We assemble small moulded housings with M1.6 screws by hand, and torque and pace vary from person to person.
We want a benchtop automatic screwdriving gantry, to use ourselves and to sell.

1. Two work stations: the operator loads one while the machine screws at the other. Each needs a work field of at least 230 x 180 mm.
2. The first housing is 160 mm round and 33 mm high, with screw points up to 14 mm below its rim.
3. Screws have 3.2 mm heads and arrive loose. The machine fetches them, drives them to 0.07 N m and reports that torque was reached.
4. Travel between tool and work: 500 mm across, 300 mm front to back, 100 mm vertical. Speed: 800 mm/s horizontal, 600 mm/s vertical.
5. The tool mount carries 5 kg, screwdriver included. Each fixture carries 10 kg of work and a 100 N push by hand.
6. It returns to a taught point within 0.1 mm.
7. It stands on a bench within 1,050 mm width, 700 mm depth and 800 mm height, without hand control and outside leads. Mass is at most 80 kg.
8. Supply: 110 or 230 V, 350 W, and dry air at 4 to 6 bar through 6 mm tube.
9. An emergency stop cuts motor power within 0.5 s. The head must not sink after a stop or power cut, and restart needs a deliberate reset.
10. A fixture can be taken off whole and put back without teaching its points again.
11. We need 300 machines a year at a middle price. We are a small machine builder with milling and sheet metal. There is no budget for casting or moulding tools, and one fitter builds each machine.

---

**What the work asks of the machine**

A full table moves about 14 kg: 10 kg of work plus fixture and slide. At 800 mm/s it holds ½ × 14 × 0.8² = 4.5 J, which sizes the end buffers. The vertical axis lifts 5 kg and must hold it without power. The screw needs little torque, but steady pressure while it turns.

**Two stations, one head**

1. **The tables move and the bridge stands still.** A moving bridge over two fixed stations would also need about four motors, with its two sides kept in step. Its feeders would have to travel with it or be fetched from in y. I choose two sliding tables under a fixed bridge. The bit stays on y = 260, so both feeders can stand on that line.

2. **Each side has its own feeder.** The pick-up points lie at x = ±279, so X runs 570 mm, 6 mm past each. Each table can use the feeder on its own side, which keeps most head travel away from the fixture being loaded. The price is that the head cannot correct a feeder's y position. Slots let each feeder slide 2 mm either way instead.

3. **The frame is aluminium plate and extrusions.** The 680 x 547 x 10 deck weighs 10 kg. In steel it would weigh 29 kg and take the 70 kg machine to 89 kg, over the limit. Columns are 30 x 125 boxes. A 70 N push along X bends the pair about 0.005 mm over 284 mm between bolts, before joint slip. One round dowel and one diamond pin at each joint locate the bridge without fighting over hole spacing.

**Fast across, strong upward**

4. **Belts drive X and both Y axes.** A 24-tooth HTD 3M pulley moves 72 mm a turn, so 800 mm/s needs 667 rpm. A screw of 20 mm lead would need 2,400 rpm, where a stepper has little torque left. At 667 rpm the motor gives 0.8 N m, or 70 N on an 11.5 mm radius. I rate it at 55 N to guard against lost steps. That gives a full table 55/14 = 3.9 m/s², before friction.

5. **Each Y axis has one wide rail with two blocks.** Two separate rails would need two aligned seats under a 118 mm cover. The 42 mm rail lies against a machined shoulder. A 100 N push on the fixture's right edge makes 100 × 0.14 = 14 N m of roll, to be checked against the guide's rating.

6. **X has two rails, 59 mm apart.** The 5 kg tool load hangs 195 mm ahead of their seats: 9.6 N m, or 162 N at each rail from the tool alone. The carriage reaches out above and below a fixed face cover, so the rails stay covered.

7. **Z has a 16 x 20 ball screw.** Lifting the rated load at full acceleration takes an estimated 113 N, still to be tested. A belt on the same small pulley would give only 1.2/0.01146 = 105 N, even at the motor's full standing torque. At 600 mm/s the screw turns at 1,800 rpm and the motor gives 0.55 N m: 2π × 0.55/0.020 × 0.9 × 0.8 = 124 N, after efficiency and reserve. Two 7001 bearings carry the thrust.

8. **The brake sits on the screw.** Its 0.5 N m holds 2π × 0.5/0.020 = 157 N. Even 8 kg of slide and tool weighs only 78 N. It therefore holds the head even if the Z belt has failed. While the machine runs the brake is open, so a belt that breaks then lets the head sink until a stop. A rotation sensor on the screw must close the brake as soon as screw and motor disagree; how far the head drops first has to be tested. Room must be found for the sensor's lead, as the five lines in the drag chain take 24 of its 26 mm.

**Holding and seating a tiny screw**

9. **Suction holds the screw in a slim nozzle.** Jaws would need room beside each boss; the tube is 4.8 mm wide. At 0.8 bar, the 2.7 mm bore holds a head with 0.08 × π × 1.35² = 0.46 N, far above the screw's weight.

10. **Driver and nozzle float separately.** The Z axis need not match the screw's feed of 1,000/60 × 0.35 = 5.8 mm/s. Two springs press the driver with 15 to 30 N over 15 mm. The nozzle has its own 12 mm stroke and a light spring: the bit starts 3 mm inside and can stand out 9 mm. A bought clutch driver covers 0.05 to 0.25 N m and signals when it trips.

11. **Fixtures locate on two 6 mm dowels.** Four M5 screws lie under the nest's opening, so the fixture comes off whole.

**Stopping without dropping**

12. **The stop brakes first, then cuts power.** Even at the rated 55 N a full table stops in about 14 × 0.8/55 = 0.20 s. The head, which must reach 600 mm/s and stop again within 100 mm, stops in 2 × 0.05/0.6 = 0.17 s. At 0.25 s the controller closes the Z brake, while the motor still holds. After 0.3 s a safety relay drops four contactors: two in series in the mains, and two in series between the motor supply and the drives. Its delayed contact also closes the brake, should the controller have failed to. Only Reset closes the relay again. In a power cut X and Y coast, at worst into polyurethane buffers that squeeze about 5 mm.

**Leads and air**

The electrics hang on one tray under the deck. Bridge leads climb inside the left column. Those for the head go on through a drag chain and are clamped at both its ends. The driver cable and suction tube arch over the float, tied together. Valve, ejector, vacuum switch and filter sit behind the beam.

**How 300 a year are made**

- Extrusions: sides, nose, columns, beam, the Y, face and Z covers, Z case, Y saddles and Z carriage. Dies are the tooling I spend on; seats are milled afterwards. The Z carriage uses only 24 m a year, the weakest case for a die.
- Milled 6061: X carriage, bearing blocks, tool plates and clamp, where bores and seats must agree.
- Laser-cut sheet and plate: panels, brackets and table plates, with simple bends.
- Turned 303 stainless: nozzle.
- Phenolic laminate and acetal: fixtures and locators, cut without moulds.
- Bought: motors, guides, belts, ball screw, brake, screwdriver, feeders, controls and air parts.

**Build order for one fitter**

1. Join deck, sides and nose; add earths and feet.
2. Build both Y axes; their motors go in from below.
3. Fit the left column, the beam built on the bench, then the right column.
4. Add Z case, rail, carriage, ball screw and Z motor, whose bracket shares the top bearing block's screws. Tighten the ball nut's flange only after both bearing blocks are fixed, with the slide at the top.
5. Add covers, float, driver and nozzle.
6. Fit chain, air set, feeders and rear panel; screw up the wired tray and close the bottom.
7. Fit fixtures, set the feeders and teach the points.

For service, the tray is reached through the bottom cover and the nozzle comes out once its set screw is loose and the suction tube is pulled off.

**Check against the brief**

1. Two stations and work field: met; fixtures are 256 x 200 mm and the bit reaches all of each.
2. Housing: met; the raised tip clears its rim by 46 mm and reaches below its deepest screw points.
3. Screws and torque: range and signal met; pick-up and seating to be tested.
4. Travel: met, 570, 300 and 100 mm. Horizontal speed: met by calculation, to be tested under load. Vertical speed: not shown, as it hangs on the Z drive's margin in 5.
5. Loads: brake met by calculation. The Z drive's 124 N against an estimated 113 N is a thin margin, to be tested; the estimate must first be worked out from the slide's mass and the inertia of screw and rotor, and Z needs a stronger motor if it passes 124 N. Guide moments to be checked.
6. Return within 0.1 mm: to be tested. A full motor step is 72/200 = 0.36 mm, so it depends on microstepping and low friction.
7. Size without the guard: met, about 955 x 611 mm, and about 710 mm high with head and float raised. Mass without the guard: met, 70 kg. With it, both are open.
8. Voltage and air: met. Power: to be tested; the supplies' ratings add up to more than 350 W.
9. Stop: to be tested. The contactors drop after 0.3 s. Those in the mains alone would leave the motor supply's stored charge to fade in the 0.2 s that remain, so the second pair breaks its output of 7.3 A to the drives; it is ordered for 8 A at 48 V DC. How fast the contactors open has to be measured. The screwdriver's own supply is cut in the mains only: its start signal also drops at 0.3 s, but whether its stored charge fades in the 0.2 s that remain has to be tested. No sinking: missed, because of the power cut. The brake closes in about 15 ms, in which a head that nothing holds can fall up to ½ × 9.81 × 0.015² = 0.001 m, or 1 mm. In a stop it is closed after 0.25 + 0.015 = 0.265 s, before the motor lets go at 0.3 s. In a power cut, 8 kg coming down at 600 mm/s runs on at least ½ × 8 × 0.6²/(157 − 78) = 0.018 m, or 18 mm, if the brake alone has to stop it. The motor must instead stop the head there too, and a relay that senses the mains must close the brake while the motor still holds. Whether the motor supply's charge lasts that long, and that of the 24 V supply which keeps the contactors closed, has to be tested. Deliberate reset: met.
10. Fixture return: located by dowels, to be tested.
11. Volume suits the processes; price not costed. The price and one fitter's hours for each machine have to be worked out before release.

Still open: No axis has an encoder, and only Z gets a sensor on its screw, so lost steps in X and Y show only at homing. How often they must home, or whether they need encoders, has to be settled first. X and Y have no brakes, so the guard's locks must hold without power until both have coasted to rest. The tables are unguarded, and the head's line passes over the rear edge of a fixture in its loading position. The machine must bring its own guard: screens round and between the stations, and a locked loading door to each that opens only with its table still and the head barred from that side, and keeps both so until it is shut. The guard's fit within the size limits, the 10 kg left and the 6 mm between two 256 mm fixtures on axes 262 mm apart has to be worked out, and the maker's risk assessment, due before any machine is used or sold, must cover what remains.

I have yet to put the guard, the screw's sensor and the relay that senses the mains into the model that follows. All of them hold up its release.

design.py (build123d, millimetres) builds the pieces and their assembly, and ends with product, the parts list, where each made piece names the folder of its shop programs. Its other words: bodies: what moves as one, the first standing still; joins: how the copies of a body hold; joints: a tree, each at 0 in the pose drawn; stops: copies that meet at the end of a range; couples: gears, screws, belts and cables; springs: their two ends; cables: drawn only; order: each copy with the way it comes from, and how far; show: about six seconds of the product at work; slings: cloth or cord fast to two bodies; edge: stands at a table's edge; carries: the load of its use; yearly: how many are made in a year; spec: the ratings, loads, sizes and flows of such a product; drives: what moves each axis; tools: tool points with their payload. Part 1 of 5:

FILE: design.py
"""Benchtop twin-table screwdriving robot: a bridge with X and Z over two Y tables."""
import math
from functools import cache
from itertools import product as combinations

from build123d import *


# Strokes
X_STROKE, Y_STROKE, Z_STROKE = 570, 300, 100  # X: 500 of work, and on to 6 past both pick-up points
FLOAT_STROKE, NOZZLE_STROKE = 15, 12
HEAD_X, Y_AHEAD, Z_ABOVE = 3, 10, 5
BIT_Y = 260

# Base
BASE_W, BASE_D, BASE_H, FOOT_H = 740, 590, 108, 12
DECK_Z = FOOT_H + BASE_H
NOSE_D, NOSE_BROW, NOSE_CHIN, NOSE_RECESS, NOSE_CAP = 40, 72, 48, 4, 10
SIDE_W, SIDE_GROOVE = 30, (7, 13)
DECK_T, PANEL_T, LEDGE_T, NOSE_WALL, SIDE_WALL = 10, 3, 7, 3, 4
TRAY_T, TRAY_X, TRAY_Y, TRAY_SCREW_X, TRAY_SCREW_Y = 6, 284, (110, 524), (-153, 150), (120, 318, 514)  # the electrics' plate under the deck
COVER_GAP, COVER_LIP, COVER_LEDGE_T, COVER_SCREW_X, COVER_SCREW_Y, COVER_FRONT = 0.5, 15, 5, 333.5, (85, 245, 385, 545), (45, 49)  # bottom cover
DOWEL_GRIP = 0.03  # an m6 pin's hole is reamed so much under size
SIDE_L, DECK_W = BASE_D - NOSE_D - PANEL_T, BASE_W - 2 * SIDE_W
LEDGE_Z = BASE_H - DECK_T - LEDGE_T
SIDE_SLOTS, SIDE_PORTS, SIDE_PORT_IN = (24, 84), (10, 98), 24  # T-slots and screw ports
TOP_LEDGE, LOW_LEDGE, NOSE_LEDGE = 22, 12, 20
NOSE_LEDGE_X = DECK_W / 2 - TOP_LEDGE - 1
COVER_LIP_X = DECK_W / 2 - LOW_LEDGE - 2
DECK_SCREW_X, DECK_SCREW_Y = 323, (70, 230, 400, 560)
NOSE_SCREW_X, NOSE_SCREW_Y = (-285, -95, 95, 285), 55
DECK_THREAD, TIP_RELIEF = 6.5, (5, 1)  # blind threads from below, and the spots in the top that clear the tips of the Y rails' screws
FOOT_Y, NOSE_PORTS = (110, 545), ((6, 66), (10, 40))
START_X, PLAIN_X, STOP_X = (-145, 145), (195, 295), 245  # on the slope
RESET_X, BUZZER_X, ROCKER_X, PENDANT_SOCKET_X, FRONT_ROW = 118, 175, 245, -253, 21  # on the front
BUTTON_D, STOP_D, ROCKER_CUT, SUB_CUT, CUT_R, SUB_PITCH = 19, 16, (30.4, 22.2), (19.6, 11.4), 1.6, 25  # D-sub shell size E
SLOPE = math.atan2(BASE_H - NOSE_BROW, NOSE_D)
INLET_X, FAN_X, USB_X, SERIAL_X, REAR_ROW, FAN_PITCH = 280, 30, -200, -260, 54, 50  # rear panel
INLET_PITCH, USB_PITCH = 40, 28

# Electrics, hanging under the tray with mains on the right: middles, sizes and hole patterns
SUPPLY_AT, SUPPLY_SIZE, SUPPLY_HOLES, SUPPLY_THREAD = (222, 220), (115, 215), (50, 150), 5
LOGIC_AT, LOGIC_SIZE, LOGIC_HOLES = (222, 455), (97, 129), (77, 105)
DRIVER_SUPPLY_AT, DRIVER_SUPPLY_HOLES = (31, 430), (164, 60)
DRIVE_X, DRIVE_Y, DRIVE_HOLES = -220, (160, 250, 340, 430), 112
CARD_AT, CARD_SIZE, BOARD_AT, BOARD_SIZE, BOARD_INSET, STANDOFF_H = (31, 310), (160, 100), (31, 190), (180, 110), 5, 10
BOARD_T, BOARD_ROW, BOARD_PITCH, BOARD_ENDS = 2, 47, 17, 82
FRONT_PLUGS = ("left feeder", "driver", "left start", "stop", "right start", "buzzer", "pause", "home", "right feeder")
REAR_PLUGS = ("left y", "vacuum", "valve", "x", "z", "brake", "fan", "right y", "relay")
BOARD_PLUGS = {name: ((k - 4) * BOARD_PITCH, s * BOARD_ROW) for s, row in ((1, FRONT_PLUGS), (-1, REAR_PLUGS)) for k, name in enumerate(row)}
BOARD_PLUGS.update(card=(-BOARD_ENDS, 0), supply=(BOARD_ENDS, 0))
RELAY_AT, RELAY_HOLES = (-108, 205), (60, 132)
CONTACTOR_AT, CONTACTOR_HOLES = ((252, 358), (192, 358), (95, 499), (33, 499)), 50  # two in the mains, two in the drives' 44 V
EARTH_BAR_AT, EARTH_BAR_HOLES, EARTH_WAYS, EARTH_PITCH, LOCK_WASHER_T = (142, 440), 88, 10, 7, 0.8
DECK_EARTH, NOSE_EARTH_X, SIDE_EARTH_Y, REAR_EARTH_X, COVER_EARTH = (300, 470), 200, 500, 235, (300, 540)
MAINS_CLIP_Y, MAINS_CLIP_Z, CLIP_WALL, CLIP_REACH = (130, 290, 450), 47, 1, 7

# Belt drives: HTD 3M on 24 teeth, NEMA 23 steppers
BELT_PITCH, TEETH, BELT_BACK, BELT_LAND, BELT_TOOTH = 3, 24, 0.8, 0.38, 1.15
PITCH_R = TEETH * BELT_PITCH / (2 * math.pi)
BELT_W, Z_BELT_W, FLANGE_T, HUB_L, BELT_PLAY = 15, 9, 1.2, 7.5, 1.3
MOTOR_S, MOTOR_PITCH, MOTOR_PILOT, MOTOR_FLANGE, MOTOR_L, Z_MOTOR_L, MOTOR_SOCKET_Z = 56.4, 47.14, 38.1, 5, 76, 56, -66
MOTOR_SEAT, MOTOR_WALL, MOTOR_POCKET, MOTOR_SLIDE = MOTOR_PILOT + 0.1, 6, (60, 8.5), 0.55  # the wall keeps the belt within 20 of the flange
YOKE_H, YOKE_ARM, YOKE_W, YOKE_BACK, YOKE_NOSE = 26.3, 3.2, 16, (-22, -14.5), 7
BELT_MID = YOKE_H / 2
GRIP_L, GRIP_T, GRIP_SCREW, JAW_T = 42, 9, (15, 5.4), 6.5
BELT_PLATE_T, BELT_PLATE_ROOM, PINCH_PITCH, DOG = 1.5, 2, 22, (2.5, 1)  # a plate on the belt's back, and a dog-point set screw over each of its ends
FLAG_FOOT, FLAG_BLADE, Z_FLAG_BLADE, FLAG_W, FLAG_T, FLAG_HOLE, FLAG_PITCH = 12, 24, 12, 16, 1, 8.5, 10
SWITCH_FOOT, SWITCH_FOOT_T, SWITCH_PITCH = 7, 4, 9
PAD, PAD_PITCH, PAD_FLOOR, OVERRUN = (42, 9, 18), 28, 5.5, 1  # polyurethane end buffers: 4.5 J, a full table at top speed, squeezes one by 5

# Guides: rail width, height, hole pitch, rows, screw, grip; block width, length, height, gap, holes across, along and deep
WIDE15 = dict(w=42, h=9.5, pitch=40, rows=(-11.5, 11.5), m=4, grip=5, bw=60, bl=54.8, top=16, gap=3.4, across=45, along=20, deep=4.2)
MINI15 = dict(w=15, h=10, pitch=40, rows=(0,), m=3, grip=5.5, bw=32, bl=42.1, top=16, gap=4, across=25, along=20, deep=4)
MINI12 = dict(w=12, h=8, pitch=25, rows=(0,), m=3, grip=3.5, bw=27, bl=45.4, top=13, gap=3, across=20, along=20, deep=3.5)
MINI9 = dict(w=9, h=6.5, pitch=20, rows=(0,), m=3, grip=3, bw=20, bl=28.9, top=10, gap=2, across=15, along=10, deep=3)
SEAT_DEPTH, SEAT_PLAY, SEAT_STOCK = 1, 0.05, 0.5  # milled seats that locate rails and blocks, and what an extrusion has on them for milling
FLOAT_SEAT_ROOM = 0.3  # the float's block is pushed against the left shoulder of its seat, and has this room on the right

# Y axes, from the middle of the front plate's lower edge
Y_AXIS_X, Y_FRONT, Y_W, Y_H, Y_PLATE_T, Y_SKIRT = 131, 55, 118, 29, 2, 16
Y_L = BASE_D - Y_FRONT
Y_TOP_SCREW, Y_LOW_SCREW = (55, 25), (44.5, 8.5)
BED_T, END_BLOCK, END_SCREW_X = 5, (104, 10, 16), 18
Y_RAIL_X, Y_RAIL_L, Y_BLOCK_Y, Y_IDLER, Y_CENTRES = -12.5, 440, 27.7, 37, 465
SADDLE_Y, SADDLE_L, SADDLE_BAR, SADDLE_FOOT, SADDLE_H = 130, 120, (60.5, 70.5), (6.5, 10.5), 31
SADDLE_LEG, SADDLE_T, SADDLE_SINK, STRIKER_T = (43.5, 50), 5, 0.7, 4.3
Y_STOP, Y_STOP_X, Y_STOP_SCREW_X, Y_PAD_Z = (PAD[0], 16, 21), -7, 6, 16.5
Y_RAIL_Y, Y_BELT_X = SADDLE_Y - Y_AHEAD + Y_STROKE / 2, SADDLE_LEG[0] - PITCH_R - BELT_BACK
BED_SCREW_X, BED_SCREW_Y, Y_SWITCH_Y, BELT_ROOM, BED_RELIEF, SADDLE_RELIEF = (-52, 52), (90, 270, 440), 38, 14.5, 2.5, (17.5, 23, 2)
TABLE, TABLE_SHIFT, TABLE_SCREW_Y, TABLE_GRID, SEAT_DOWEL = (180, 140, 6), 15, 45, 40, 80

# Fixtures
FIXTURE, FIXTURE_R, FIXTURE_T, WALL_H, WALL_T, WALL_INSET = (256, 200), 8, 15, 36, 12, (9, 3)
WALL_SCREW_X, SIDE_WALL_SCREW_Y = 68, 50
RING_AT, RING_D, RING_H, LOCATOR, LOCATOR_ANGLES = (-14, 2), 160, 33, (19, 34, 21), (46, 134, 226, 314)
LOCATOR_PITCH, NEST_D, SPOUT_SLOT, WORK_BOSS = 18, 130, 48, (14, 30)
LOCATOR_LAND, LOCATOR_RELIEF, LOCATOR_LEAD, NEST_LEAD = 6, 1, 2, 1.5  # lead-ins for the workpiece

# Bridge; the beam's sizes count from the middle of its front
COLUMN_W, COLUMN_D, BRIDGE_Y, BEAM_H, BEAM_Z, CAP_T = 30, 125, 430, 100, 420, 2
COLUMN_H, COLUMN_GROOVES = BEAM_Z + BEAM_H / 2 - FOOT_H, (16, 109)
COLUMN_WALL, COLUMN_SKIN, COLUMN_BOLT_Y, TRUNK_Z, TRUNK_D = 6, 4, (25, 100), 54, 25
DIAMOND_LAND, DIAMOND_W = 1.5, 5  # head of a diamond pin: each land, and across its points
COLUMN_CAP_SCREWS = ((8, 3), (22, 3), (8, 122), (22, 122))
BEAM_WALL, BEAM_LIP, SEAT_Y, SEAT_W, WEB_Y, CHANNEL = 4, 3, 25, MINI15["w"] + 0.1, (38, 38 + MOTOR_WALL), 20
BEAM_PORT_Y, BEAM_PORT_Z, BEAM_DOWEL_Y, X_RAIL_Z, X_RAIL_L, X_BLOCK_X = (52, 113), 40, 43, 29.5, 730, 43.5
X_IDLER, X_CENTRES, HATCH, HATCH_R, HATCH_SCREW = -345, 681, 60, 5.5, (22, 37)
X_MOTOR, X_BELT_Y, X_SWITCH_X, X_FLAG_X, X_PAD_Y = X_IDLER + X_CENTRES, WEB_Y[0] - BELT_MID, -318, -27, 5
FACE_L, FACE_H, FACE_FLAT, FACE_D, FACE_SCREW, GROOVE = 796, 80, 52, 10, (393, 15), (0.8, 0.4)
X_PLATE_L, X_PLATE_Y, X_ARM_Z, X_ARM_L, X_HEAD_Z, X_HEAD_SCREW, JAW_SCREW = 132, (4, 9), (42, 45.5), 58, 53, (20, 47.5), 14
X_RIB, X_GAP = 5, 2  # the ribs that meet the buffers, and the carriage's room to beam and face cover
CHAIN_START, CHAIN_BEND, CHAIN_R, CHAIN_H, CHAIN_W, CHAIN_Y, CHAIN_LINK = -320, 177, 62.5, 21, 35, 497, 18
CHAIN_END, CHAIN_SCREW, CHAIN_HOLE_X, CHAIN_HOLE_Y, CHAIN_HOLE_D, TRUNK_Y = 5, (5, 7), -296, 68.5, 20, 71
CHAIN_LANES, CHAIN_CLAMP = dict(z=(486.2, 3), brake=(489.4, 3), motor=(493.6, 5), driver=(499.8, 7), air=(506.4, 6)), (110, 22, 8)  # y and diameter
LEAD_HOLE, WIDE_HOLE = 7, 10  # for cable bushes
REGULATOR_Y, REGULATOR_OUT, REGULATOR_Z, REGULATOR_SCREW, REGULATOR_HOLE, REGULATOR_T = 455, 24, 448, (10, 14), 26.5, 2
AIR_SET = dict(valve=(-125, 24), ejector=(-125, -24), switch=(-200, -24), filter=(-305, 24))  # on the beam's back
AIR_PITCH, AIR_DEPTH, AIR_SCREW_Z, AIR_LEAD_X = 20, 21, 7.5, -165

# Z case, from the middle of its lower rear edge
HEAD_Y, HEAD_Z, CASE_W, CASE_D, CASE_H, CASE_CAP, CASE_SIDE = 407, 318, 90, 62, 286, 8, 3.5
Z_COVER_W, Z_COVER_FLAT, Z_COVER_Y, Z_COVER_EDGE, Z_COVER_SCREW = 70, 44, -74, -65, (12, 12.5)
CASE_BACK, Z_SEAT, CASE_CAP_SCREWS, CASE_RIB = 7.5, 7, ((42, -17), (25, -3.75)), (39, -21)
Z_RAIL_L, Z_RAIL_Z, Z_BLOCK_Z, SCREW_Y, SCREW_LEAD, Z_CENTRES = 205, 143.5, 21.3, -47.5, 20, 81
LOW_BLOCK, TOP_BLOCK, BLOCK_W, BLOCK_FRONT, BLOCK_SCREW_X = (42, 50), (239, 257), 77, -66, 34
RETAINER_GAP, Z_BUFFER_SIZE, BUFFER_SEAT, GUIDE_NOTCH = 0.3, (10, 8), (11, 2), (36, -24, 3.2)
TOP_SEAT, LOW_SEAT, HUB_ROOM = (28, 16 - RETAINER_GAP, 24), (19, 5.5, 16.5), (22, 1.6)  # bearing seats: bore, depth, shoulder
RETAINER_T, RETAINER_SCREW, BRAKE_PCD, BRAKE_L, BRAKE_FLANGE, Z_BUFFER = 3, (17, 11), 40, 25, 2.5, (26, -25.5)
BRAKE_LEAD, BRAKE_CLIP_Z = (26, -14), (85, 135)  # on the right, away from the home flag
BELT_NOTCH = (32, 262, 6.5)  # width, lower edge, corners
Z_BELT_Z, Z_MOTOR_Z, MOTOR_PLATE, MOTOR_LEG = 269.85, 253.5, (65, 8), (29.5, 10, 13.5)
BOX_T, BOX_GAP, BOX_Z, BOX_SCREW_Y, BRACKET_SCREW_X, LEAD_X, LEAD_Z = 1.5, 0.5, 192, (20, 45), 12, -31, (200, 212, 224)
Z_CARRIAGE_Z, Z_CARRIAGE_L, Z_WEB, Z_PLATE_Y, Z_GAP, Z_CUT_BACK = 188, 80, (36.5, 40), (-28, -23), 1.5, (4, 3, -35)
NUT_BRACKET, NUT_SCREW, NUT_PCD, NUT_D, Z_FLAG, Z_SWITCH_Z = (60, 37.5, 20), (24.5, 5), 42, 32, (-30, 24), LEAD_Z[2]
NUT_ROOM = 0.6  # the ball nut is clear of its bore: the screw centres it, and its flange is then clamped

# Z plate and float base, from the middle of the plate's lower front edge
PLATE, PLATE_Y, PLATE_Z = (100, 8, 104), -83, 144
PLATE_SCREW_X, PLATE_SCREW_Z, LADDER_X, LADDER_Z, LADDER_PITCH, LADDER_COUNT = 45, (10, 43.5, 77), 33, 10, 9.5, 10
BASE_PLATE, BASE_PLATE_Z, BASE_LEG, BASE_RUNGS = (76, 10), (19, 75), (28, -15), (4, 6)
BRIDGE, BRIDGE_SCREW_X = (52, 47, 10), 10
FLOAT_RAIL_L, FLOAT_RAIL_Z = 70, 23
TOOL_KEY, TOOL_KEY_Z, TOOL_KEY_OUT, TOOL_KEYWAY = (6, 70), 39, 2, 2.5  # DIN 6885 A 6 x 6 x 70: it keeps the float base plumb on every rung

# Driver clamp and nozzle, from the bit's axis at the clamp's underside
CLAMP_Z, CLAMP_W, CLAMP_H, CLAMP_BACK, BARREL_D, CLAMP_GAP = 447, 58, 35, 33, 35, 1
CLAMP_SCREW_X, CLAMP_SCREW_Z, CAP_FLANGE, CAP_NOSE = 24, (8, 26.5), (18.3, -10), (8, -22)
FLOAT_T, FLOAT_LOW, FLOAT_TONGUE, FLOAT_BLOCK_Z, CLAMP_DOWEL = 10, (46, -70), (31, 65), 30, (20, 7)
ROD_AT, ROD_D, ROD_HEAD, SPRING_D, SPRING_WIRE, SPRING_L = (21, 24), 6, (10, 4.5), 9, 0.8, 45
NOZZLE_RAIL_L, NOZZLE_BLOCK_Z, NOZZLE_STOP, STOP_SLEEVE, STOP_SLOT_W = 52, -46, (16.5, -42), 7, 8
ARM_Y, ARM_TOP, ARM_LOW, HOLDER, HOLDER_Z, HOLDER_DOWEL_X = (18, 25), (46, -70, -29), 20, (24, 10), (-107, -97), 6.5
NOZZLE_SPIGOT, NOZZLE_BODY, NOZZLE_TUBE, PORT_Z, PORT_FLAT, PORT_W, NOZZLE_PLAY = (10, 6), (14, 14), (4.8, 43), -9.5, 5.5, 10, 0.03
SEAL_SEAT, SHANK_BORE, AIR_BORE, HEAD_SEAT, SEAT_MOUTH = (5.7, 1.3), (4.4, 12), 2.7, (3.3, 1.3), 4  # inside the nozzle, for M1.6 heads of 3.2
GUIDE_BUSH, BUSH_GRIP, SHANK_D = (5.5, 4), 0.03, 4  # wrapped bush ISO 3547 4 x 5.5 x 4 for the bit's shank: it comes over size, and a seat of 5.5 H7 gives it its bore
POST_X, POST_Z, PULL_D, PULL_WIRE, ARM_SINK, FLOAT_SINK = 28, (-34, -66), 5, 0.6, 2.5, 4

# Feeders, from the middle of the pick-up end's lower edge
FEEDER, FEEDER_X, FEEDER_STEP, PICK_X = (192, 124, 143), 272, (71, 69), 7
SHELF_Z, SHELF, RISER, ANGLE, ANGLE_SLOT_X, ANGLE_SLOT_Z, ANGLE_SLOT_L = 139, (210, 166, 5), (96, 16), (20, 30, 2), (42, 172), 17, 15
ANGLE_SCREW_X, ANGLE_SCREW_Y, SHELF_SCREW_X, FEEDER_LEAD = (12, 40), 12.5, (171, 183), (295, 380)
FEEDER_SLIDE, FOOT_SLOT = 2, (177, 20)  # each feeder slides so far either way, to bring its screw under the nozzle; the slot at the foot's outer end
PENDANT_AT, PENDANT_TURN = (-302, -42), 6.5

X, Y, Z = Vector(1, 0, 0), Vector(0, 1, 0), Vector(0, 0, 1)
ADD, CUT, SIDES = Mode.ADD, Mode.SUBTRACT, (-1, 1)
PITCH = {3: 0.5, 4: 0.7, 5: 0.8, 6: 1, 8: 1.25}
CLEARANCE = {3: 3.4, 4: 4.5, 5: 5.5, 6: 6.6}
COUNTERBORE = {3: 6.2, 4: 7.6, 5: 9.5}
HOLES = []  # every hole as it is drawn, for the drilling programs


def pair(half, middle=0):
    return (middle - half, middle + half)


def grid(x, y, z):
    """All points with these coordinates; each is one number or several."""
    return [Vector(*p) for p in combinations(*[v if isinstance(v, (tuple, list)) else (v,) for v in (x, y, z)])]


def facing(point, way, across=None):
    """A place whose z axis points that way."""
    return Plane(origin=point, z_dir=way, x_dir=across).location


def slab(x, y, z, mode=ADD, r=0, along=Axis.Z):
    """A block between three pairs of coordinates, its edges along one axis rounded."""
    low, high = [Vector(*(f(v) for v in (x, y, z))) for f in (min, max)]
    block = Solid.make_box(*(high - low), Plane(origin=low))
    add(block.fillet(r, block.edges().filter_by(along)) if r else block, mode=mode)


def rod(d, starts, way, length, mode=ADD):
    """Round bars, or round cuts, from each start."""
    add([Solid.make_cylinder(d / 2, length, Plane(origin=p, z_dir=way)) for p in (starts if isinstance(starts, list) else [starts])], mode=mode)


def spun(profile):
    """The solid that a profile of (radius, z) sweeps round z."""
    return Solid.revolve(Face(Wire.make_polygon([(r, 0, z) for r, z in profile])), 360, Axis.Z)


def field(u, v, r=0, mode=ADD):
    """A rectangle of a sketch between two pairs of coordinates."""
    with Locations((sum(u) / 2, sum(v) / 2)):
        size = abs(u[1] - u[0]), abs(v[1] - v[0])
        RectangleRounded(*size, r, mode=mode) if r else Rectangle(*size, mode=mode)


def outline(*corners, mode=ADD):
    """A polygon of a sketch; a corner's third number rounds it."""
    face = Face(Wire.make_polygon([c[:2] for c in corners]))
    for u, v, r in (c for c in corners if len(c) > 2):
        face = face.fillet_2d(r, [min(face.vertices(), key=lambda p: math.dist((p.X, p.Y), (u, v)))])
    add(face, mode=mode)


def both_sides(*corners):
    """The corners of a right half, and back through their mirror images."""
    return [*corners, *((-c[0], *c[1:]) for c in reversed(corners))]


def discs(d, places, mode=ADD):
    with Locations(*places):
        Circle(d / 2, mode=mode)


def slots(length, width, places, turn=0, mode=ADD):
    with Locations(*places):
        SlotOverall(length, width, rotation=turn, mode=mode)


def sink(profile, places, way, **hole):
    """Cuts a hole of that profile, (radius, depth) from its mouth, at each place."""
    tool = spun([(0, 0), *profile, *([(0, profile[-1][1])] if profile[-1][0] else [])])
    add([tool.moved(facing(p, way)) for p in places], mode=CUT)
    HOLES.extend(dict(hole, at=tuple(p), way=tuple(way)) for p in map(Vector, places))


def point(d, depth):
    return [(d / 2, depth), (0, depth + d / 2 / math.tan(math.radians(59)))]


def drilled(d, places, way, depth, blind=False, reamed=False, broken=False):
    """A blind reamed hole ends in what its drill leaves. The mouth is chamfered if it is reamed, or broken for the hand."""
    chamfered = reamed or broken
    lead = 0.3 * chamfered
    end = [(d / 2, depth)] if not blind else [(d / 2, depth - 0.5), (d / 2 - 0.1, depth - 0.5), *point(d - 0.2, depth)] if reamed else point(d, depth)
    sink([(d / 2 + lead, 0), *[(d / 2, lead)] * chamfered, *end], places, way, d=d, depth=depth, blind=blind, reamed=reamed, cone=(d + 2 * lead) * chamfered)


def tapped(m, places, way, depth, blind=False, recess=None):
    """Tapped holes; a recess is (diameter, depth) at the mouth."""
    core, deep = round(m - PITCH[m], 1), depth + (round(1.5 * PITCH[m] + 0.2, 1) if blind else 0)
    mouth = [(recess[0] / 2, 0), (recess[0] / 2, recess[1]), (m / 2, recess[1])] if recess else [(m / 2, 0)]
    sink([*mouth, (m / 2, depth), *([(core / 2, depth), *point(core, deep)] if blind else [])], places, way, d=core, depth=deep, blind=blind, tap=m, thread=depth, counterbore=recess)


def cleared(m, places, way, depth, bored=0, sunk=False, below=0):
    """Clearance holes: plain, counterbored so deep, or countersunk with the head so far below the face."""
    d, cone = CLEARANCE[m], round(2.24 * m + 2 * below, 2) * sunk
    mouth = [(COUNTERBORE[m] / 2, 0), (COUNTERBORE[m] / 2, bored), (d / 2, bored)] if bored else [(cone / 2, 0), (d / 2, (cone - d) / 2)] if sunk else [(d / 2, 0)]
    sink([*mouth, (d / 2, depth)], places, way, d=d, depth=depth, blind=False, cone=cone, counterbore=bored and (COUNTERBORE[m], bored))


def seat(d, places, way, depth):
    """A bored seat with a lead-in."""
    sink([(d / 2 + 0.4, 0), (d / 2, 0.4), (d / 2, depth)], places, way, d=d, depth=depth, seat=True, cone=d + 0.8)


def rail_holes(guide, length):
    """Along and across a rail, from its middle."""
    count = int((length - 12) // guide["pitch"]) + 1
    return [((k - (count - 1) / 2) * guide["pitch"], row) for k in range(count) for row in guide["rows"]]


def block_holes(guide, middles):
    return [(m + a, c) for m in middles for a in pair(guide["along"] / 2) for c in pair(guide["across"] / 2)]


def on_circle(d, angles, z=0, about=(0, 0)):
    return [Vector(about[0] + d / 2 * math.cos(math.radians(a)), about[1] + d / 2 * math.sin(math.radians(a)), z) for a in angles]


def pattern(middle, size, z):
    """Four corners, or two ends, of a hole pattern."""
    return grid(pair(size[0] / 2, middle[0]), pair(size[1] / 2, middle[1]) if size[1] else middle[1], z)


def shifted(points, by):
    return [p + Vector(by) for p in points]


# Hole patterns that two pieces share
SLOPE_IN = Vector(0, math.sin(SLOPE), -math.cos(SLOPE))
SLOPE_MID = (NOSE_D / 2, (BASE_H + NOSE_BROW) / 2)
MOTOR_HOLES = pair(MOTOR_PITCH / 2)
BED_SCREWS = grid(BED_SCREW_X, BED_SCREW_Y, BED_T)
END_BLOCK_Y = (Y_PLATE_T + END_BLOCK[1] / 2, Y_L - Y_PLATE_T - END_BLOCK[1] / 2)
Y_RAIL_SCREWS = [Vector(Y_RAIL_X + c, Y_RAIL_Y + a, BED_T) for a, c in rail_holes(WIDE15, Y_RAIL_L)]
Y_STOP_Y = pair((Y_STROKE + SADDLE_L + Y_STOP[1]) / 2 + OVERRUN + PAD[2], Y_RAIL_Y)
Y_STOP_SCREWS = grid(pair(Y_STOP_SCREW_X, Y_STOP_X), Y_STOP_Y, BED_T)
PAD_HOLES = grid(pair(PAD_PITCH / 2), 0, PAD_FLOOR)
Y_FLAG_X = -sum(SADDLE_LEG) / 2 + FLAG_HOLE
Y_SWITCH_SCREWS = grid(pair(SWITCH_PITCH / 2, Y_FLAG_X), Y_SWITCH_Y - SWITCH_FOOT, BED_T)
SADDLE_Z = BED_T + WIDE15["top"]
SADDLE_SCREWS = [Vector(Y_RAIL_X + c, a, SADDLE_Z + SADDLE_T) for a, c in block_holes(WIDE15, pair(Y_BLOCK_Y))]
GRIP_TOP, GRIP_R = SADDLE_Z - BELT_MID, PITCH_R - GRIP_SCREW[1]
Y_GRIP_SCREWS = grid(Y_BELT_X + GRIP_R, pair(GRIP_SCREW[0]), SADDLE_Z + SADDLE_T)
Y_FLAG_Z = BED_T + 4 + FLAG_W / 2
Y_FLAG_SCREWS = grid(-sum(SADDLE_LEG) / 2, -SADDLE_L / 2, pair(FLAG_PITCH / 2, Y_FLAG_Z))
TABLE_SCREWS = grid(pair(sum(SADDLE_BAR) / 2), pair(TABLE_SCREW_Y, TABLE_SHIFT), 0)
TABLE_HOLES = grid((-TABLE_GRID, 0, TABLE_GRID), (-TABLE_GRID, 0, TABLE_GRID), 0)
SEAT_SCREWS, SEAT_DOWELS = on_circle(2 * TABLE_GRID, range(0, 360, 90)), grid(pair(SEAT_DOWEL), 0, 0)  # the screws lie under the nest's opening: a fixture comes off whole
WALL_X, WALL_Y = [FIXTURE[k] / 2 - WALL_INSET[k] - WALL_T / 2 for k in (0, 1)]
WALL_SCREWS = grid(pair(WALL_SCREW_X), pair(WALL_Y), 0)
SIDE_WALL_SCREWS = grid(pair(WALL_X), pair(SIDE_WALL_SCREW_Y), 0)
LOCATORS = [Pos(*RING_AT) * Rot(0, 0, a) * Pos(RING_D / 2 + 0.1 + LOCATOR[0] / 2, 0) for a in LOCATOR_ANGLES]
LOCATOR_SCREWS = [(place * Pos(0, y)).position for place in LOCATORS for y in pair(LOCATOR_PITCH / 2)]
X_RAIL_SCREWS = [Vector(a, SEAT_Y, z) for a, _ in rail_holes(MINI15, X_RAIL_L) for z in pair(X_RAIL_Z)]
X_BLOCK_SCREWS = [Vector(a, X_PLATE_Y[0], z + c) for a, c in block_holes(MINI15, pair(X_BLOCK_X)) for z in pair(X_RAIL_Z)]
JAW_Z = PITCH_R + BELT_BACK
JAW_SCREWS, X_GRIP_SCREWS = grid(pair(JAW_SCREW), X_PLATE_Y[0], JAW_Z), grid(pair(GRIP_SCREW[0]), 0, GRIP_R)
X_FLAG_SCREWS = grid(pair(FLAG_PITCH / 2, X_FLAG_X), X_PLATE_Y[0], -FLAG_HOLE)
X_SWITCH_SCREWS = grid(X_SWITCH_X - SWITCH_FOOT, WEB_Y[0], pair(SWITCH_PITCH / 2))
COLUMN_DOWELS = grid(0, COLUMN_BOLT_Y, TRUNK_Z) + grid(0, BEAM_DOWEL_Y, pair(BEAM_PORT_Z, BEAM_Z - FOOT_H))
ROUND_DOWELS, DIAMOND_DOWELS = COLUMN_DOWELS[::2], COLUMN_DOWELS[1::2]  # one of each into the side member and into the beam
HATCH_SCREWS = grid(pair(HATCH_SCREW[0], X_MOTOR), COLUMN_D, pair(HATCH_SCREW[1]))
AIR_SCREWS = [Vector(x + s * AIR_PITCH / 2, COLUMN_D, z + s * AIR_SCREW_Z) for x, z in AIR_SET.values() for s in SIDES]
CHAIN_SCREWS = grid(CHAIN_START + CHAIN_SCREW[0], pair(CHAIN_SCREW[1], CHAIN_Y - BRIDGE_Y), BEAM_H / 2)
CHAIN_WAY = grid(CHAIN_HOLE_X, CHAIN_HOLE_Y, BEAM_H / 2)
CHAIN_TOP = BEAM_Z + BEAM_H / 2 + 2 * CHAIN_R - HEAD_Z
CHAIN_END_SCREWS = grid(CHAIN_END + CHAIN_SCREW[0], pair(CHAIN_SCREW[1], CHAIN_Y - HEAD_Y), CHAIN_TOP)
CASE_SCREWS = grid(pair(X_HEAD_SCREW[0]), -CASE_BACK, pair(X_HEAD_SCREW[1], BEAM_Z - HEAD_Z))
Z_RAIL_SCREWS = [Vector(0, -Z_SEAT, Z_RAIL_Z + a) for a, _ in rail_holes(MINI15, Z_RAIL_L)]
Z_SWITCH_SCREWS = grid(pair(SWITCH_PITCH / 2, Z_FLAG[0]), -CASE_BACK, Z_SWITCH_Z + SWITCH_FOOT)
CAP_SCREWS = [Vector(s * x, y, 0) for x, y in CASE_CAP_SCREWS for s in SIDES]
LOW_SCREW_Z, TOP_SCREW_Z = sum(LOW_BLOCK) / 2, Z_MOTOR_Z - MOTOR_LEG[2] / 2
RETAINER_SCREWS, BRAKE_SCREWS = grid(pair(RETAINER_SCREW[0]), pair(RETAINER_SCREW[1]), 0), on_circle(BRAKE_PCD, (90, 210, 330))
Z_MOTOR_Y, MOTOR_PLATE_MID = SCREW_Y + Z_CENTRES, Z_MOTOR_Z + MOTOR_PLATE[1] / 2
Z_BLOCK_SCREWS = [Vector(c, Z_PLATE_Y[0], a) for a, c in block_holes(MINI15, pair(Z_BLOCK_Z))]
NUT_SCREWS, NUT_BRACKET_SCREWS = on_circle(NUT_PCD, (30, 150, 210, 330)), grid(pair(NUT_SCREW[0]), 0, pair(NUT_SCREW[1]))
Z_FLAG_SCREWS = grid(Z_FLAG[0] + FLAG_HOLE, Z_PLATE_Y[1], pair(FLAG_PITCH / 2, Z_FLAG[1]))
Z_BUFFERS, BRAKE_CLIPS = grid(pair(Z_BUFFER[0]), Z_BUFFER[1] - SCREW_Y, 0), grid(BRAKE_LEAD[0] + CLIP_REACH, -CASE_BACK, BRAKE_CLIP_Z)
LEADS = list(zip((-LEAD_X, LEAD_X, LEAD_X), LEAD_Z))  # brake, motor and home switch
PLATE_SCREWS = grid(pair(PLATE_SCREW_X), 0, PLATE_SCREW_Z)
BASE_SCREWS = grid(pair(LADDER_X), -BASE_PLATE[1], [LADDER_Z + k * LADDER_PITCH for k in BASE_RUNGS])
FLOAT_RAIL_Y = SEAT_DEPTH - BASE_PLATE[1]
FLOAT_RAIL_SCREWS = [Vector(0, FLOAT_RAIL_Y, FLOAT_RAIL_Z + a) for a, _ in rail_holes(MINI12, FLOAT_RAIL_L)]
BRIDGE_Z, ROD_Y = BASE_PLATE_Z[1] - BRIDGE[2], BIT_Y + ROD_AT[1] - HEAD_Y - PLATE_Y
FLOAT_BLOCK_SCREWS = [Vector(c, CLAMP_BACK, a) for a, c in block_holes(MINI12, [FLOAT_BLOCK_Z])]
CLAMP_SCREWS, CLAMP_FOOT_SCREWS = grid(pair(CLAMP_SCREW_X), 0, CLAMP_SCREW_Z), grid(pair(CLAMP_SCREW_X), 0, sum(CLAMP_SCREW_Z) / 2)
CLAMP_DOWELS = grid(pair(CLAMP_DOWEL[0]), CLAMP_BACK, CLAMP_DOWEL[1])
NOZZLE_RAIL_Y, NOZZLE_RAIL_Z, FLOAT_BLOCK_Y = CLAMP_BACK + SEAT_DEPTH, NOZZLE_BLOCK_Z + NOZZLE_STROKE / 2, CLAMP_BACK + FLOAT_T - SEAT_DEPTH
NOZZLE_RAIL_SCREWS = [Vector(0, NOZZLE_RAIL_Y, NOZZLE_RAIL_Z + a) for a, _ in rail_holes(MINI9, NOZZLE_RAIL_L)]
STOP_PIN = grid(NOZZLE_STOP[0], CLAMP_BACK, NOZZLE_STOP[1])
ARM_SCREWS = [Vector(c, ARM_Y[0], a) for a, c in block_holes(MINI9, [NOZZLE_BLOCK_Z])]
HOLDER_SCREWS, HOLDER_DOWELS = grid(0, ARM_Y[1], sum(HOLDER_Z) / 2), grid(pair(HOLDER_DOWEL_X), ARM_Y[0], sum(HOLDER_Z) / 2)
POSTS = [Vector(-ARM_TOP[0] / 2, sum(ARM_Y) / 2, POST_Z[0]), Vector(-FLOAT_LOW[0] / 2, CLAMP_BACK + FLOAT_T / 2, POST_Z[1])]
ANGLE_Y = FEEDER[1] / 2 + ANGLE_SCREW_Y
RISER_SCREWS = grid([s * (FEEDER_X + x) for s in SIDES for x in ANGLE_SCREW_X], pair(ANGLE_Y, BIT_Y), 0)
SUPPLY_SCREWS, LOGIC_SCREWS = pattern(SUPPLY_AT, SUPPLY_HOLES, 0), pattern(LOGIC_AT, LOGIC_HOLES, 0)
UNIT_SCREWS = [*pattern(DRIVER_SUPPLY_AT, DRIVER_SUPPLY_HOLES, 0), *(p for y in DRIVE_Y for p in pattern((DRIVE_X, y), (DRIVE_HOLES, 0), 0)), *pattern(RELAY_AT, RELAY_HOLES, 0),
               *(p for at in CONTACTOR_AT for p in pattern(at, (CONTACTOR_HOLES, 0), 0))]
EARTH_BAR_SCREWS = grid(EARTH_BAR_AT[0], pair(EARTH_BAR_HOLES / 2, EARTH_BAR_AT[1]), 0)
CARD_HOLES, BOARD_HOLES = [pattern((0, 0), [v - 2 * BOARD_INSET for v in size], 0) for size in (CARD_SIZE, BOARD_SIZE)]
STANDOFFS = shifted(CARD_HOLES, CARD_AT) + shifted(BOARD_HOLES, BOARD_AT)
FAN_SCREWS = grid(pair(FAN_PITCH / 2, FAN_X), 0, pair(FAN_PITCH / 2, REAR_ROW))
TRAY_SCREWS, COVER_SCREWS = grid(TRAY_SCREW_X, TRAY_SCREW_Y, 0), grid(pair(COVER_SCREW_X), COVER_SCREW_Y, 0) + grid(NOSE_SCREW_X, COVER_FRONT[0], 0)
Y_MOTORS = [Vector(s * Y_AXIS_X + Y_BELT_X, Y_FRONT + Y_IDLER + Y_CENTRES, -MOTOR_WALL) for s in SIDES]
SOCKET_SCREWS = grid((*pair(INLET_PITCH / 2, INLET_X), *pair(USB_PITCH / 2, USB_X)), PANEL_T, REAR_ROW)


# Base
def side_section(s):
    """The side member on side s; its outer face lies on x = 0."""
    with BuildSketch() as section:
        outline((0, 0, 1), (-s * SIDE_W, 0), (-s * SIDE_W, BASE_H, 0.5), (0, BASE_H, 1))
        field((-s * SIDE_WALL, -s * (SIDE_W - SIDE_WALL)), (8, BASE_H - 8), 2, CUT)
        discs(9, [(-s * SIDE_PORT_IN, z) for z in SIDE_PORTS])
        for z in SIDE_SLOTS:
            field((0, -s * 14), pair(10, z))
            field((0, -s * 4), pair(4, z), mode=CUT)
            field((-s * 3, -s * 11), pair(7, z), 0.5, CUT)
        field([-s * u for u in SIDE_GROOVE], (BASE_H - 3, BASE_H), mode=CUT)
        field((-s * SIDE_W, -s * (SIDE_W + TOP_LEDGE)), (LEDGE_Z, LEDGE_Z + LEDGE_T))
        field((-s * SIDE_W, -s * (SIDE_W + LOW_LEDGE)), (PANEL_T, PANEL_T + COVER_LEDGE_T))  # for the bottom cover
    return section.sketch


def side_member(s):
    with BuildPart() as side:
        extrude(Plane.XZ * side_section(s), SIDE_L, dir=Y)
        cleared(4, grid(s * (DECK_SCREW_X - BASE_W / 2), [y - NOSE_D for y in DECK_SCREW_Y], LEDGE_Z + LEDGE_T), -Z, LEDGE_T)
        tapped(8, grid(-s * SIDE_W / 2, [y - NOSE_D for y in FOOT_Y], 0), Z, 8)
        tapped(4, grid(-s * SIDE_PORT_IN, SIDE_L, SIDE_PORTS), -Y, 10, blind=True)
        tapped(4, grid(s * (COVER_SCREW_X - BASE_W / 2), [y - NOSE_D for y in COVER_SCREW_Y], PANEL_T), Z, COVER_LEDGE_T)
        tapped(4, grid(s * (DECK_SCREW_X - BASE_W / 2), SIDE_EARTH_Y - NOSE_D, LEDGE_Z + LEDGE_T), -Z, LEDGE_T)  # its earth
        drilled(6 + SEAT_PLAY, grid(0, [BRIDGE_Y - NOSE_D + y for y in COLUMN_BOLT_Y], TRUNK_Z), -s * X, SIDE_WALL, reamed=True)  # the column's dowels
        if s < 0:  # the bridge's cables pass on the left, and the mains lead is clipped on the right
            drilled(TRUNK_D, grid(0, BRIDGE_Y - NOSE_D + COLUMN_D / 2, TRUNK_Z), X, SIDE_W)
        else:
            tapped(3, grid(-SIDE_W, [y - NOSE_D for y in MAINS_CLIP_Y], MAINS_CLIP_Z), X, SIDE_WALL)
    return side.part


def make_left_side():
    return side_member(-1)


def make_right_side():
    return side_member(1)


def make_deck():
    """Its top lies on z = 0; y counts from the nose."""
    with BuildPart() as deck:
        slab(pair(DECK_W / 2), (NOSE_D, NOSE_D + SIDE_L), (-DECK_T, 0))
        axes = [Vector(s * Y_AXIS_X, Y_FRONT, 0) for s in SIDES]
        for p in Y_MOTORS:  # pockets for the motors' flanges
            slab(pair(MOTOR_POCKET[0] / 2, p.X), (p.Y - MOTOR_POCKET[0] / 2, BASE_D + 10), (-DECK_T, -MOTOR_WALL), CUT, MOTOR_POCKET[1])
        seat(MOTOR_SEAT, Y_MOTORS, Z, MOTOR_WALL)
        tapped(4, [p + q for p in Y_MOTORS for q in grid(MOTOR_HOLES, MOTOR_HOLES, 0)], Z, MOTOR_WALL)
        tapped(5, [p + q - BED_T * Z - DECK_T * Z for p in axes for q in BED_SCREWS], Z, DECK_T)
        tapped(4, shifted(RISER_SCREWS, -DECK_T * Z), Z, DECK_T)
        tapped(4, grid(pair(DECK_SCREW_X), DECK_SCREW_Y, -DECK_T) + grid(NOSE_SCREW_X, NOSE_SCREW_Y, -DECK_T) + grid(*DECK_EARTH, -DECK_T), Z, DECK_THREAD, blind=True)
        tapped(4, shifted(TRAY_SCREWS, -DECK_T * Z), Z, DECK_T)  # the beds cover them
        drilled(TIP_RELIEF[0], [p + q - BED_T * Z for p in axes for q in Y_RAIL_SCREWS], -Z, TIP_RELIEF[1], blind=True)  # under the beds
        drilled(LEAD_HOLE, shifted(axes, (Y_FLAG_X, Y_SWITCH_Y, -DECK_T)), Z, DECK_T)  # leads of home switches and feeders
        drilled(WIDE_HOLE, grid(pair(FEEDER_LEAD[0]), FEEDER_LEAD[1], -DECK_T), Z, DECK_T)
    return deck.part


NOSE_SKIN = [(NOSE_D, BASE_H), (0, NOSE_BROW, 10), (0, NOSE_CHIN, 4), (NOSE_RECESS, NOSE_CHIN - NOSE_RECESS, 3), (NOSE_RECESS, 0, 1)]


def nose_section():
    w, lip, drop = NOSE_WALL, NOSE_D - 0.5, NOSE_WALL / math.cos(SLOPE)
    rise = w * math.tan(SLOPE)
    with BuildSketch() as section:
        outline(*NOSE_SKIN, (lip, 0), (lip, w), (NOSE_RECESS + w, w), (NOSE_RECESS + w, NOSE_CHIN - NOSE_RECESS + 1.5), (w, NOSE_CHIN + 1.5), (w, NOSE_BROW - drop + rise, 7),
                (NOSE_D - w, BASE_H - drop - rise, 0.5), (NOSE_D - w, LEDGE_Z), (NOSE_D + NOSE_LEDGE, LEDGE_Z), (NOSE_D + NOSE_LEDGE, LEDGE_Z + LEDGE_T), (NOSE_D, LEDGE_Z + LEDGE_T))
        field((NOSE_D - 5, COVER_FRONT[1]), (PANEL_T, PANEL_T + COVER_LEDGE_T))  # for the bottom cover
        discs(8.5, NOSE_PORTS)
        discs(3.3, NOSE_PORTS, CUT)
    return section.sketch


def make_nose():
    half = BASE_W / 2 - NOSE_CAP
    with BuildPart() as nose:
        extrude(Plane.YZ * nose_section(), half, both=True)
        for s in SIDES:
            slab((s * NOSE_LEDGE_X, s * half), (NOSE_D, NOSE_D + NOSE_LEDGE), (0, BASE_H), CUT)
            tapped(4, [(s * half, y, z) for y, z in NOSE_PORTS], -s * X, 12, blind=True)
        for x, (w, h) in ((ROCKER_X, ROCKER_CUT), (PENDANT_SOCKET_X, SUB_CUT)):
            slab(pair(w / 2, x), (NOSE_RECESS, NOSE_RECESS + NOSE_WALL), pair(h / 2, FRONT_ROW), CUT, CUT_R, Axis.Y)
        drilled(2 * CUT_R, grid(pair(ROCKER_CUT[0] / 2 - 1.1, ROCKER_X), NOSE_RECESS, pair(ROCKER_CUT[1] / 2 - 1.1, FRONT_ROW)), Y, NOSE_WALL)  # room for the switch's sharp corners
        drilled(BUTTON_D + 0.2, grid(START_X + PLAIN_X, *SLOPE_MID), SLOPE_IN, NOSE_WALL)
        drilled(STOP_D + 0.2, grid(STOP_X, *SLOPE_MID), SLOPE_IN, NOSE_WALL)
        drilled(BUTTON_D + 0.2, grid(RESET_X, NOSE_RECESS, FRONT_ROW), Y, NOSE_WALL)
        drilled(STOP_D + 0.2, grid(BUZZER_X, NOSE_RECESS, FRONT_ROW), Y, NOSE_WALL)
        tapped(3, grid(pair(SUB_PITCH / 2, PENDANT_SOCKET_X), NOSE_RECESS, FRONT_ROW), Y, NOSE_WALL)
        cleared(4, grid(NOSE_SCREW_X, NOSE_SCREW_Y, LEDGE_Z + LEDGE_T), -Z, LEDGE_T)
        tapped(4, grid(NOSE_SCREW_X, COVER_FRONT[0], PANEL_T), Z, COVER_LEDGE_T)
        tapped(4, grid(NOSE_EARTH_X, NOSE_SCREW_Y, LEDGE_Z + LEDGE_T), -Z, LEDGE_T)  # its earth
    return nose.part


def nose_cap(s):
    with BuildPart() as cap:
        with BuildSketch(Plane.YZ):
            outline(*NOSE_SKIN, (NOSE_D, 0))
        extrude(amount=s * NOSE_CAP)
        cleared(4, [(s * NOSE_CAP, y, z) for y, z in NOSE_PORTS], -s * X, NOSE_CAP, bored=4.5)
    return cap.part


def make_left_nose_cap():
    return nose_cap(-1)


def make_right_nose_cap():
    return nose_cap(1)


def make_tray():
    """Wired on the bench and screwed up under the deck, which takes its heat; the electrics hang from z = 0."""
    with BuildPart() as tray:
        slab(pair(TRAY_X), TRAY_Y, (0, TRAY_T), r=5)
        cleared(4, shifted(SUPPLY_SCREWS, TRAY_T * Z), -Z, TRAY_T, sunk=True)
        cleared(3, shifted(LOGIC_SCREWS, TRAY_T * Z), -Z, TRAY_T, sunk=True)
        tapped(4, shifted(UNIT_SCREWS + EARTH_BAR_SCREWS, TRAY_T * Z), -Z, TRAY_T)
        tapped(3, shifted(STANDOFFS, TRAY_T * Z), -Z, TRAY_T)
        cleared(4, shifted(TRAY_SCREWS, TRAY_T * Z), -Z, TRAY_T)
    return tray.part


def cover_flat():
    """What lies flat of the bottom cover, with the air inlet."""
    edge, rear = DECK_W / 2 - COVER_GAP, BASE_D - PANEL_T - COVER_GAP - 2 * PANEL_T
    with BuildSketch() as sketch:
        outline(*both_sides((edge, NOSE_D, 1), (edge, rear)))
        slots(50, 6, [(18 * (k - 8.5), 85) for k in range(18)], 90, CUT)
    return sketch.sketch


def make_bottom_cover():
    """A lip stiffens its rear edge."""
    t, rear = PANEL_T, BASE_D - PANEL_T - COVER_GAP
    with BuildPart() as cover:
        with BuildSketch(Plane.YZ):
            outline((rear - 3 * t, 0), (rear, 0, 2 * t), (rear, COVER_LIP), (rear - t, COVER_LIP), (rear - t, t, t), (rear - 3 * t, t))
        extrude(amount=COVER_LIP_X, both=True)
        extrude(cover_flat(), t, dir=Z)
        cleared(4, COVER_SCREWS + grid(*COVER_EARTH, 0), Z, t)
    return cover.part


def make_rear_panel():
    with BuildPart() as panel:
        with BuildSketch(Plane.XZ):
            field(pair(BASE_W / 2), (0, BASE_H), 2)
            field(pair(13.75, INLET_X), pair(16, REAR_ROW), 1, CUT)  # IEC C14 with fuse
            field(pair(8, USB_X), pair(7.5, REAR_ROW), 1, CUT)
            field(pair(SUB_CUT[0] / 2, SERIAL_X), pair(SUB_CUT[1] / 2, REAR_ROW), 1, CUT)
            for k in range(-3, 4):  # the fan's grille
                with Locations((FAN_X + 7 * k, REAR_ROW)):
                    SlotOverall(2 * round(math.sqrt(27 ** 2 - (7 * k) ** 2)), 4, rotation=90, mode=CUT)
        extrude(amount=-PANEL_T)
        cleared(4, grid(pair(BASE_W / 2 - SIDE_PORT_IN), PANEL_T, SIDE_PORTS), -Y, PANEL_T)
        cleared(4, FAN_SCREWS + grid(REAR_EARTH_X, 0, REAR_ROW), Y, PANEL_T)
        tapped(3, SOCKET_SCREWS + grid(pair(SUB_PITCH / 2, SERIAL_X), PANEL_T, REAR_ROW), -Y, PANEL_T)
    return panel.part


def make_interface_board():
    with BuildPart() as board:
        with BuildSketch():
            Rectangle(*BOARD_SIZE)
            discs(3.2, BOARD_HOLES, CUT)
        extrude(amount=BOARD_T)
    return board.part

# Y axes
def bed_outline():
    with BuildSketch() as sketch:
        field(pair(Y_W / 2), (Y_PLATE_T, Y_L - Y_PLATE_T))
        field(pair(BELT_ROOM, Y_BELT_X), (Y_IDLER - 16, Y_IDLER + 17), 4, CUT)  # room for the idler
        field(pair(YOKE_W / 2 + 0.1, Y_BELT_X), (Y_IDLER + YOKE_BACK[0] - 3, Y_IDLER), 2.1, CUT)  # guides its yoke
        discs(30, [(Y_BELT_X, Y_IDLER + Y_CENTRES)], CUT)
    return sketch.sketch


def make_y_bed():
    """Faced, with a shoulder that the rail is pushed against."""
    edge = Y_RAIL_X - WIDE15["w"] / 2
    with BuildPart() as bed:
        extrude(bed_outline(), BED_T, dir=Z)
        slab((edge - 4, edge), pair(Y_RAIL_L / 2, Y_RAIL_Y), (BED_T, BED_T + SEAT_DEPTH))
        slab(pair(BELT_ROOM, Y_BELT_X), (Y_IDLER, Y_IDLER + Y_CENTRES), (BED_T - BED_RELIEF, BED_T), CUT)  # room under the belt
        cleared(5, BED_SCREWS, -Z, BED_T, sunk=True)
        tapped(4, Y_RAIL_SCREWS + Y_STOP_SCREWS + grid(pair(END_SCREW_X), END_BLOCK_Y, BED_T), -Z, BED_T)
        tapped(3, Y_SWITCH_SCREWS, -Z, BED_T)
        drilled(6, grid(Y_FLAG_X, Y_SWITCH_Y, BED_T), -Z, BED_T)
    return bed.part


def y_cover_section():
    with BuildSketch() as section:
        outline(*both_sides((Y_W / 2 - 2, Y_H - 2), (Y_W / 2 - 2, Y_SKIRT, 0.5), (Y_W / 2, Y_SKIRT, 0.5), (Y_W / 2, Y_H, 1.5)))
        for s in SIDES:
            field((s * (Y_TOP_SCREW[0] - 3.5), s * (Y_W / 2 - 1)), (Y_TOP_SCREW[1] - 3.5, Y_H - 1), 1)
    return section.sketch


def make_y_cover():
    length = Y_L - 2 * Y_PLATE_T
    with BuildPart() as cover:
        extrude(Plane.XZ * y_cover_section(), length / 2, both=True)
        for s in SIDES:
            tapped(3, grid(pair(Y_TOP_SCREW[0]), s * length / 2, Y_TOP_SCREW[1]), -s * Y, 8, blind=True)
    return cover.part


def make_y_end_plate():
    with BuildPart() as plate:
        with BuildSketch(Plane.XZ):
            outline(*both_sides((Y_W / 2, 0), (Y_W / 2, Y_H, 1.5)))
        extrude(amount=-Y_PLATE_T)
        cleared(3, grid(pair(Y_TOP_SCREW[0]), 0, Y_TOP_SCREW[1]), Y, Y_PLATE_T)
        cleared(4, grid(pair(Y_LOW_SCREW[0]), 0, Y_LOW_SCREW[1]), Y, Y_PLATE_T)
    return plate.part


def make_y_end_block():
    w, d, h = END_BLOCK
    with BuildPart() as block:
        slab(pair(w / 2), pair(d / 2), (0, h))
        cleared(4, grid(pair(END_SCREW_X), 0, h), -Z, h)
        tapped(4, grid(pair(Y_LOW_SCREW[0]), -d / 2, Y_LOW_SCREW[1] - BED_T), Y, d)
        cleared(4, grid(Y_BELT_X, -d / 2, BELT_MID - BED_T), Y, d, bored=5)
    return block.part


def make_y_stop():
    """Holds a buffer square to the saddle's end."""
    w, d, h = Y_STOP
    with BuildPart() as stop:
        slab(pair(w / 2), pair(d / 2), (0, h))
        cleared(4, grid(pair(Y_STOP_SCREW_X), 0, h), -Z, h, bored=5.5)
        tapped(3, grid(pair(PAD_PITCH / 2), d / 2, Y_PAD_Z), -Y, 6, blind=True)
    return stop.part


def saddle_section(stock=0):
    """A rib meets the buffers, a groove clears the belt's return, and the seats of blocks and table have stock for milling."""
    (leg_in, leg_out), (bar_in, bar_out), (low, high), (near, far, deep) = SADDLE_LEG, SADDLE_BAR, SADDLE_FOOT, SADDLE_RELIEF
    with BuildSketch() as section:
        outline(*both_sides((leg_in, SADDLE_Z), (leg_in, low, 0.5), (bar_out, low, 0.5), (bar_out, SADDLE_H + stock), (bar_in, SADDLE_H + stock), (bar_in, high, 0.5), (leg_out, high, 0.5), (leg_out, SADDLE_Z + SADDLE_T, 1)))
        field((leg_in, leg_in + BELT_PLATE_ROOM), (low, SADDLE_Z), mode=CUT)  # room for the belt's plate
        field((near, far), (SADDLE_Z, SADDLE_Z + deep), mode=CUT)
        field(pair(PAD[0] / 2, Y_STOP_X), (BED_T + Y_PAD_Z - PAD[1] / 2, SADDLE_Z))
        field((-leg_in, near), (SADDLE_Z - stock, SADDLE_Z + 1))
    return section.sketch


def make_y_saddle():
    with BuildPart() as saddle:
        extrude(Plane.XZ * saddle_section(), SADDLE_L / 2, both=True)
        slab(pair(WIDE15["bw"] / 2, Y_RAIL_X), pair(SADDLE_L / 2 - STRIKER_T), (0, SADDLE_Z), CUT)  # the rib stays at both ends
        tapped(4, grid(SADDLE_LEG[1], pair(PINCH_PITCH / 2), BELT_MID), -X, SADDLE_LEG[1] - SADDLE_LEG[0] - BELT_PLATE_ROOM)
        drilled(5, grid(SADDLE_BAR[1], pair(PINCH_PITCH / 2), BELT_MID), -X, SADDLE_BAR[1] - SADDLE_BAR[0])  # the belt screws' way in
        cleared(4, SADDLE_SCREWS, -Z, SADDLE_T, sunk=True, below=SADDLE_SINK)
        tapped(5, shifted(TABLE_SCREWS, (0, -TABLE_SHIFT, SADDLE_H)), -Z, 12, blind=True)
        cleared(3, Y_GRIP_SCREWS, -Z, SADDLE_T, sunk=True)
        tapped(3, Y_FLAG_SCREWS, Y, 6.5, blind=True)
    return saddle.part


def make_belt_plate():
    """Hangs on two set screws, which press it on a belt's ends and these into the grip's teeth; the belt's back lies on z = 0."""
    with BuildPart() as plate:
        slab(pair(GRIP_L / 2), pair(BELT_W / 2), (0, BELT_PLATE_T), r=1)
        drilled(DOG[0] + 0.2, grid(pair(PINCH_PITCH / 2), 0, 0), Z, BELT_PLATE_T)
    return plate.part


def make_table_plate():
    w, d, t = TABLE
    with BuildPart() as plate:
        slab(pair(w / 2), pair(d / 2), (0, t), r=5)
        cleared(5, shifted(TABLE_SCREWS, t * Z), -Z, t, sunk=True)
        tapped(5, shifted(TABLE_HOLES, t * Z), -Z, t)
        drilled(6 - DOWEL_GRIP, shifted(SEAT_DOWELS, t * Z), -Z, t, reamed=True)
    return plate.part


def make_idler_yoke():
    with BuildPart() as yoke:
        with BuildSketch(Plane.XZ):
            field((YOKE_BACK[0], YOKE_NOSE), (0, YOKE_H))
            field((YOKE_BACK[1], YOKE_NOSE + 10), (YOKE_ARM, YOKE_H - YOKE_ARM), 2.1, CUT)
        extrude(amount=YOKE_W / 2, both=True)
        drilled(5 - DOWEL_GRIP, grid(0, 0, YOKE_H), -Z, YOKE_H, reamed=True)
        tapped(4, grid(YOKE_BACK[0], 0, BELT_MID), X, YOKE_BACK[1] - YOKE_BACK[0])
    return yoke.part


def flag(blade):
    """The foot lies on z = 0 toward -x; the blade stands on x = 0."""
    t = FLAG_T
    with BuildPart() as piece:
        with BuildSketch(Plane.XZ):
            outline((-FLAG_FOOT, 0), (t / 2, 0, 2 * t), (t / 2, blade), (-t / 2, blade), (-t / 2, t, t), (-FLAG_FOOT, t))
        extrude(amount=FLAG_W / 2, both=True)
        cleared(3, grid(-FLAG_HOLE, pair(FLAG_PITCH / 2), 0), Z, t)
    return piece.part


def make_home_flag():
    return flag(FLAG_BLADE)


def make_z_flag():
    return flag(Z_FLAG_BLADE)


# Fixtures
def make_fixture_floor():
    with BuildPart() as floor:
        slab(pair(FIXTURE[0] / 2), pair(FIXTURE[1] / 2), (0, FIXTURE_T), r=FIXTURE_R)
        cleared(5, shifted(SEAT_SCREWS, FIXTURE_T * Z), -Z, FIXTURE_T, bored=5)
        drilled(6.05, SEAT_DOWELS, Z, FIXTURE_T, reamed=True)
        cleared(5, WALL_SCREWS + SIDE_WALL_SCREWS, Z, FIXTURE_T, bored=6)
    return floor.part


def make_fixture_top():
    with BuildPart() as top:
        with BuildSketch():
            RectangleRounded(*FIXTURE, FIXTURE_R)
            discs(NEST_D, [RING_AT], CUT)
            field((RING_AT[0] - RING_D / 2 - 8, RING_AT[0]), pair(20, RING_AT[1] - 5), 6, CUT)
            field((RING_AT[0], RING_AT[0] + RING_D / 2 + 30), pair(SPOUT_SLOT / 2, RING_AT[1]), 6, CUT)
        extrude(amount=FIXTURE_T)
        chamfer(top.faces().sort_by(Axis.Z)[-1].inner_wires()[0].edges(), NEST_LEAD)
        cleared(5, shifted(WALL_SCREWS, FIXTURE_T * Z), -Z, FIXTURE_T, bored=9)
        cleared(4, LOCATOR_SCREWS, Z, FIXTURE_T, bored=5)
    return top.part


def make_long_wall():
    with BuildPart() as wall:
        slab(pair(WALL_X + WALL_T / 2), pair(WALL_T / 2), (0, WALL_H))
        for z, way in ((0, Z), (WALL_H, -Z)):
            tapped(5, grid(pair(WALL_SCREW_X), 0, z), way, 12.5, blind=True)
    return wall.part


def make_short_wall():
    with BuildPart() as wall:
        slab(pair(WALL_T / 2), pair(WALL_Y - WALL_T / 2 - 0.1), (0, WALL_H))
        tapped(5, grid(0, pair(SIDE_WALL_SCREW_Y), 0), Z, 12.5, blind=True)
    return wall.part
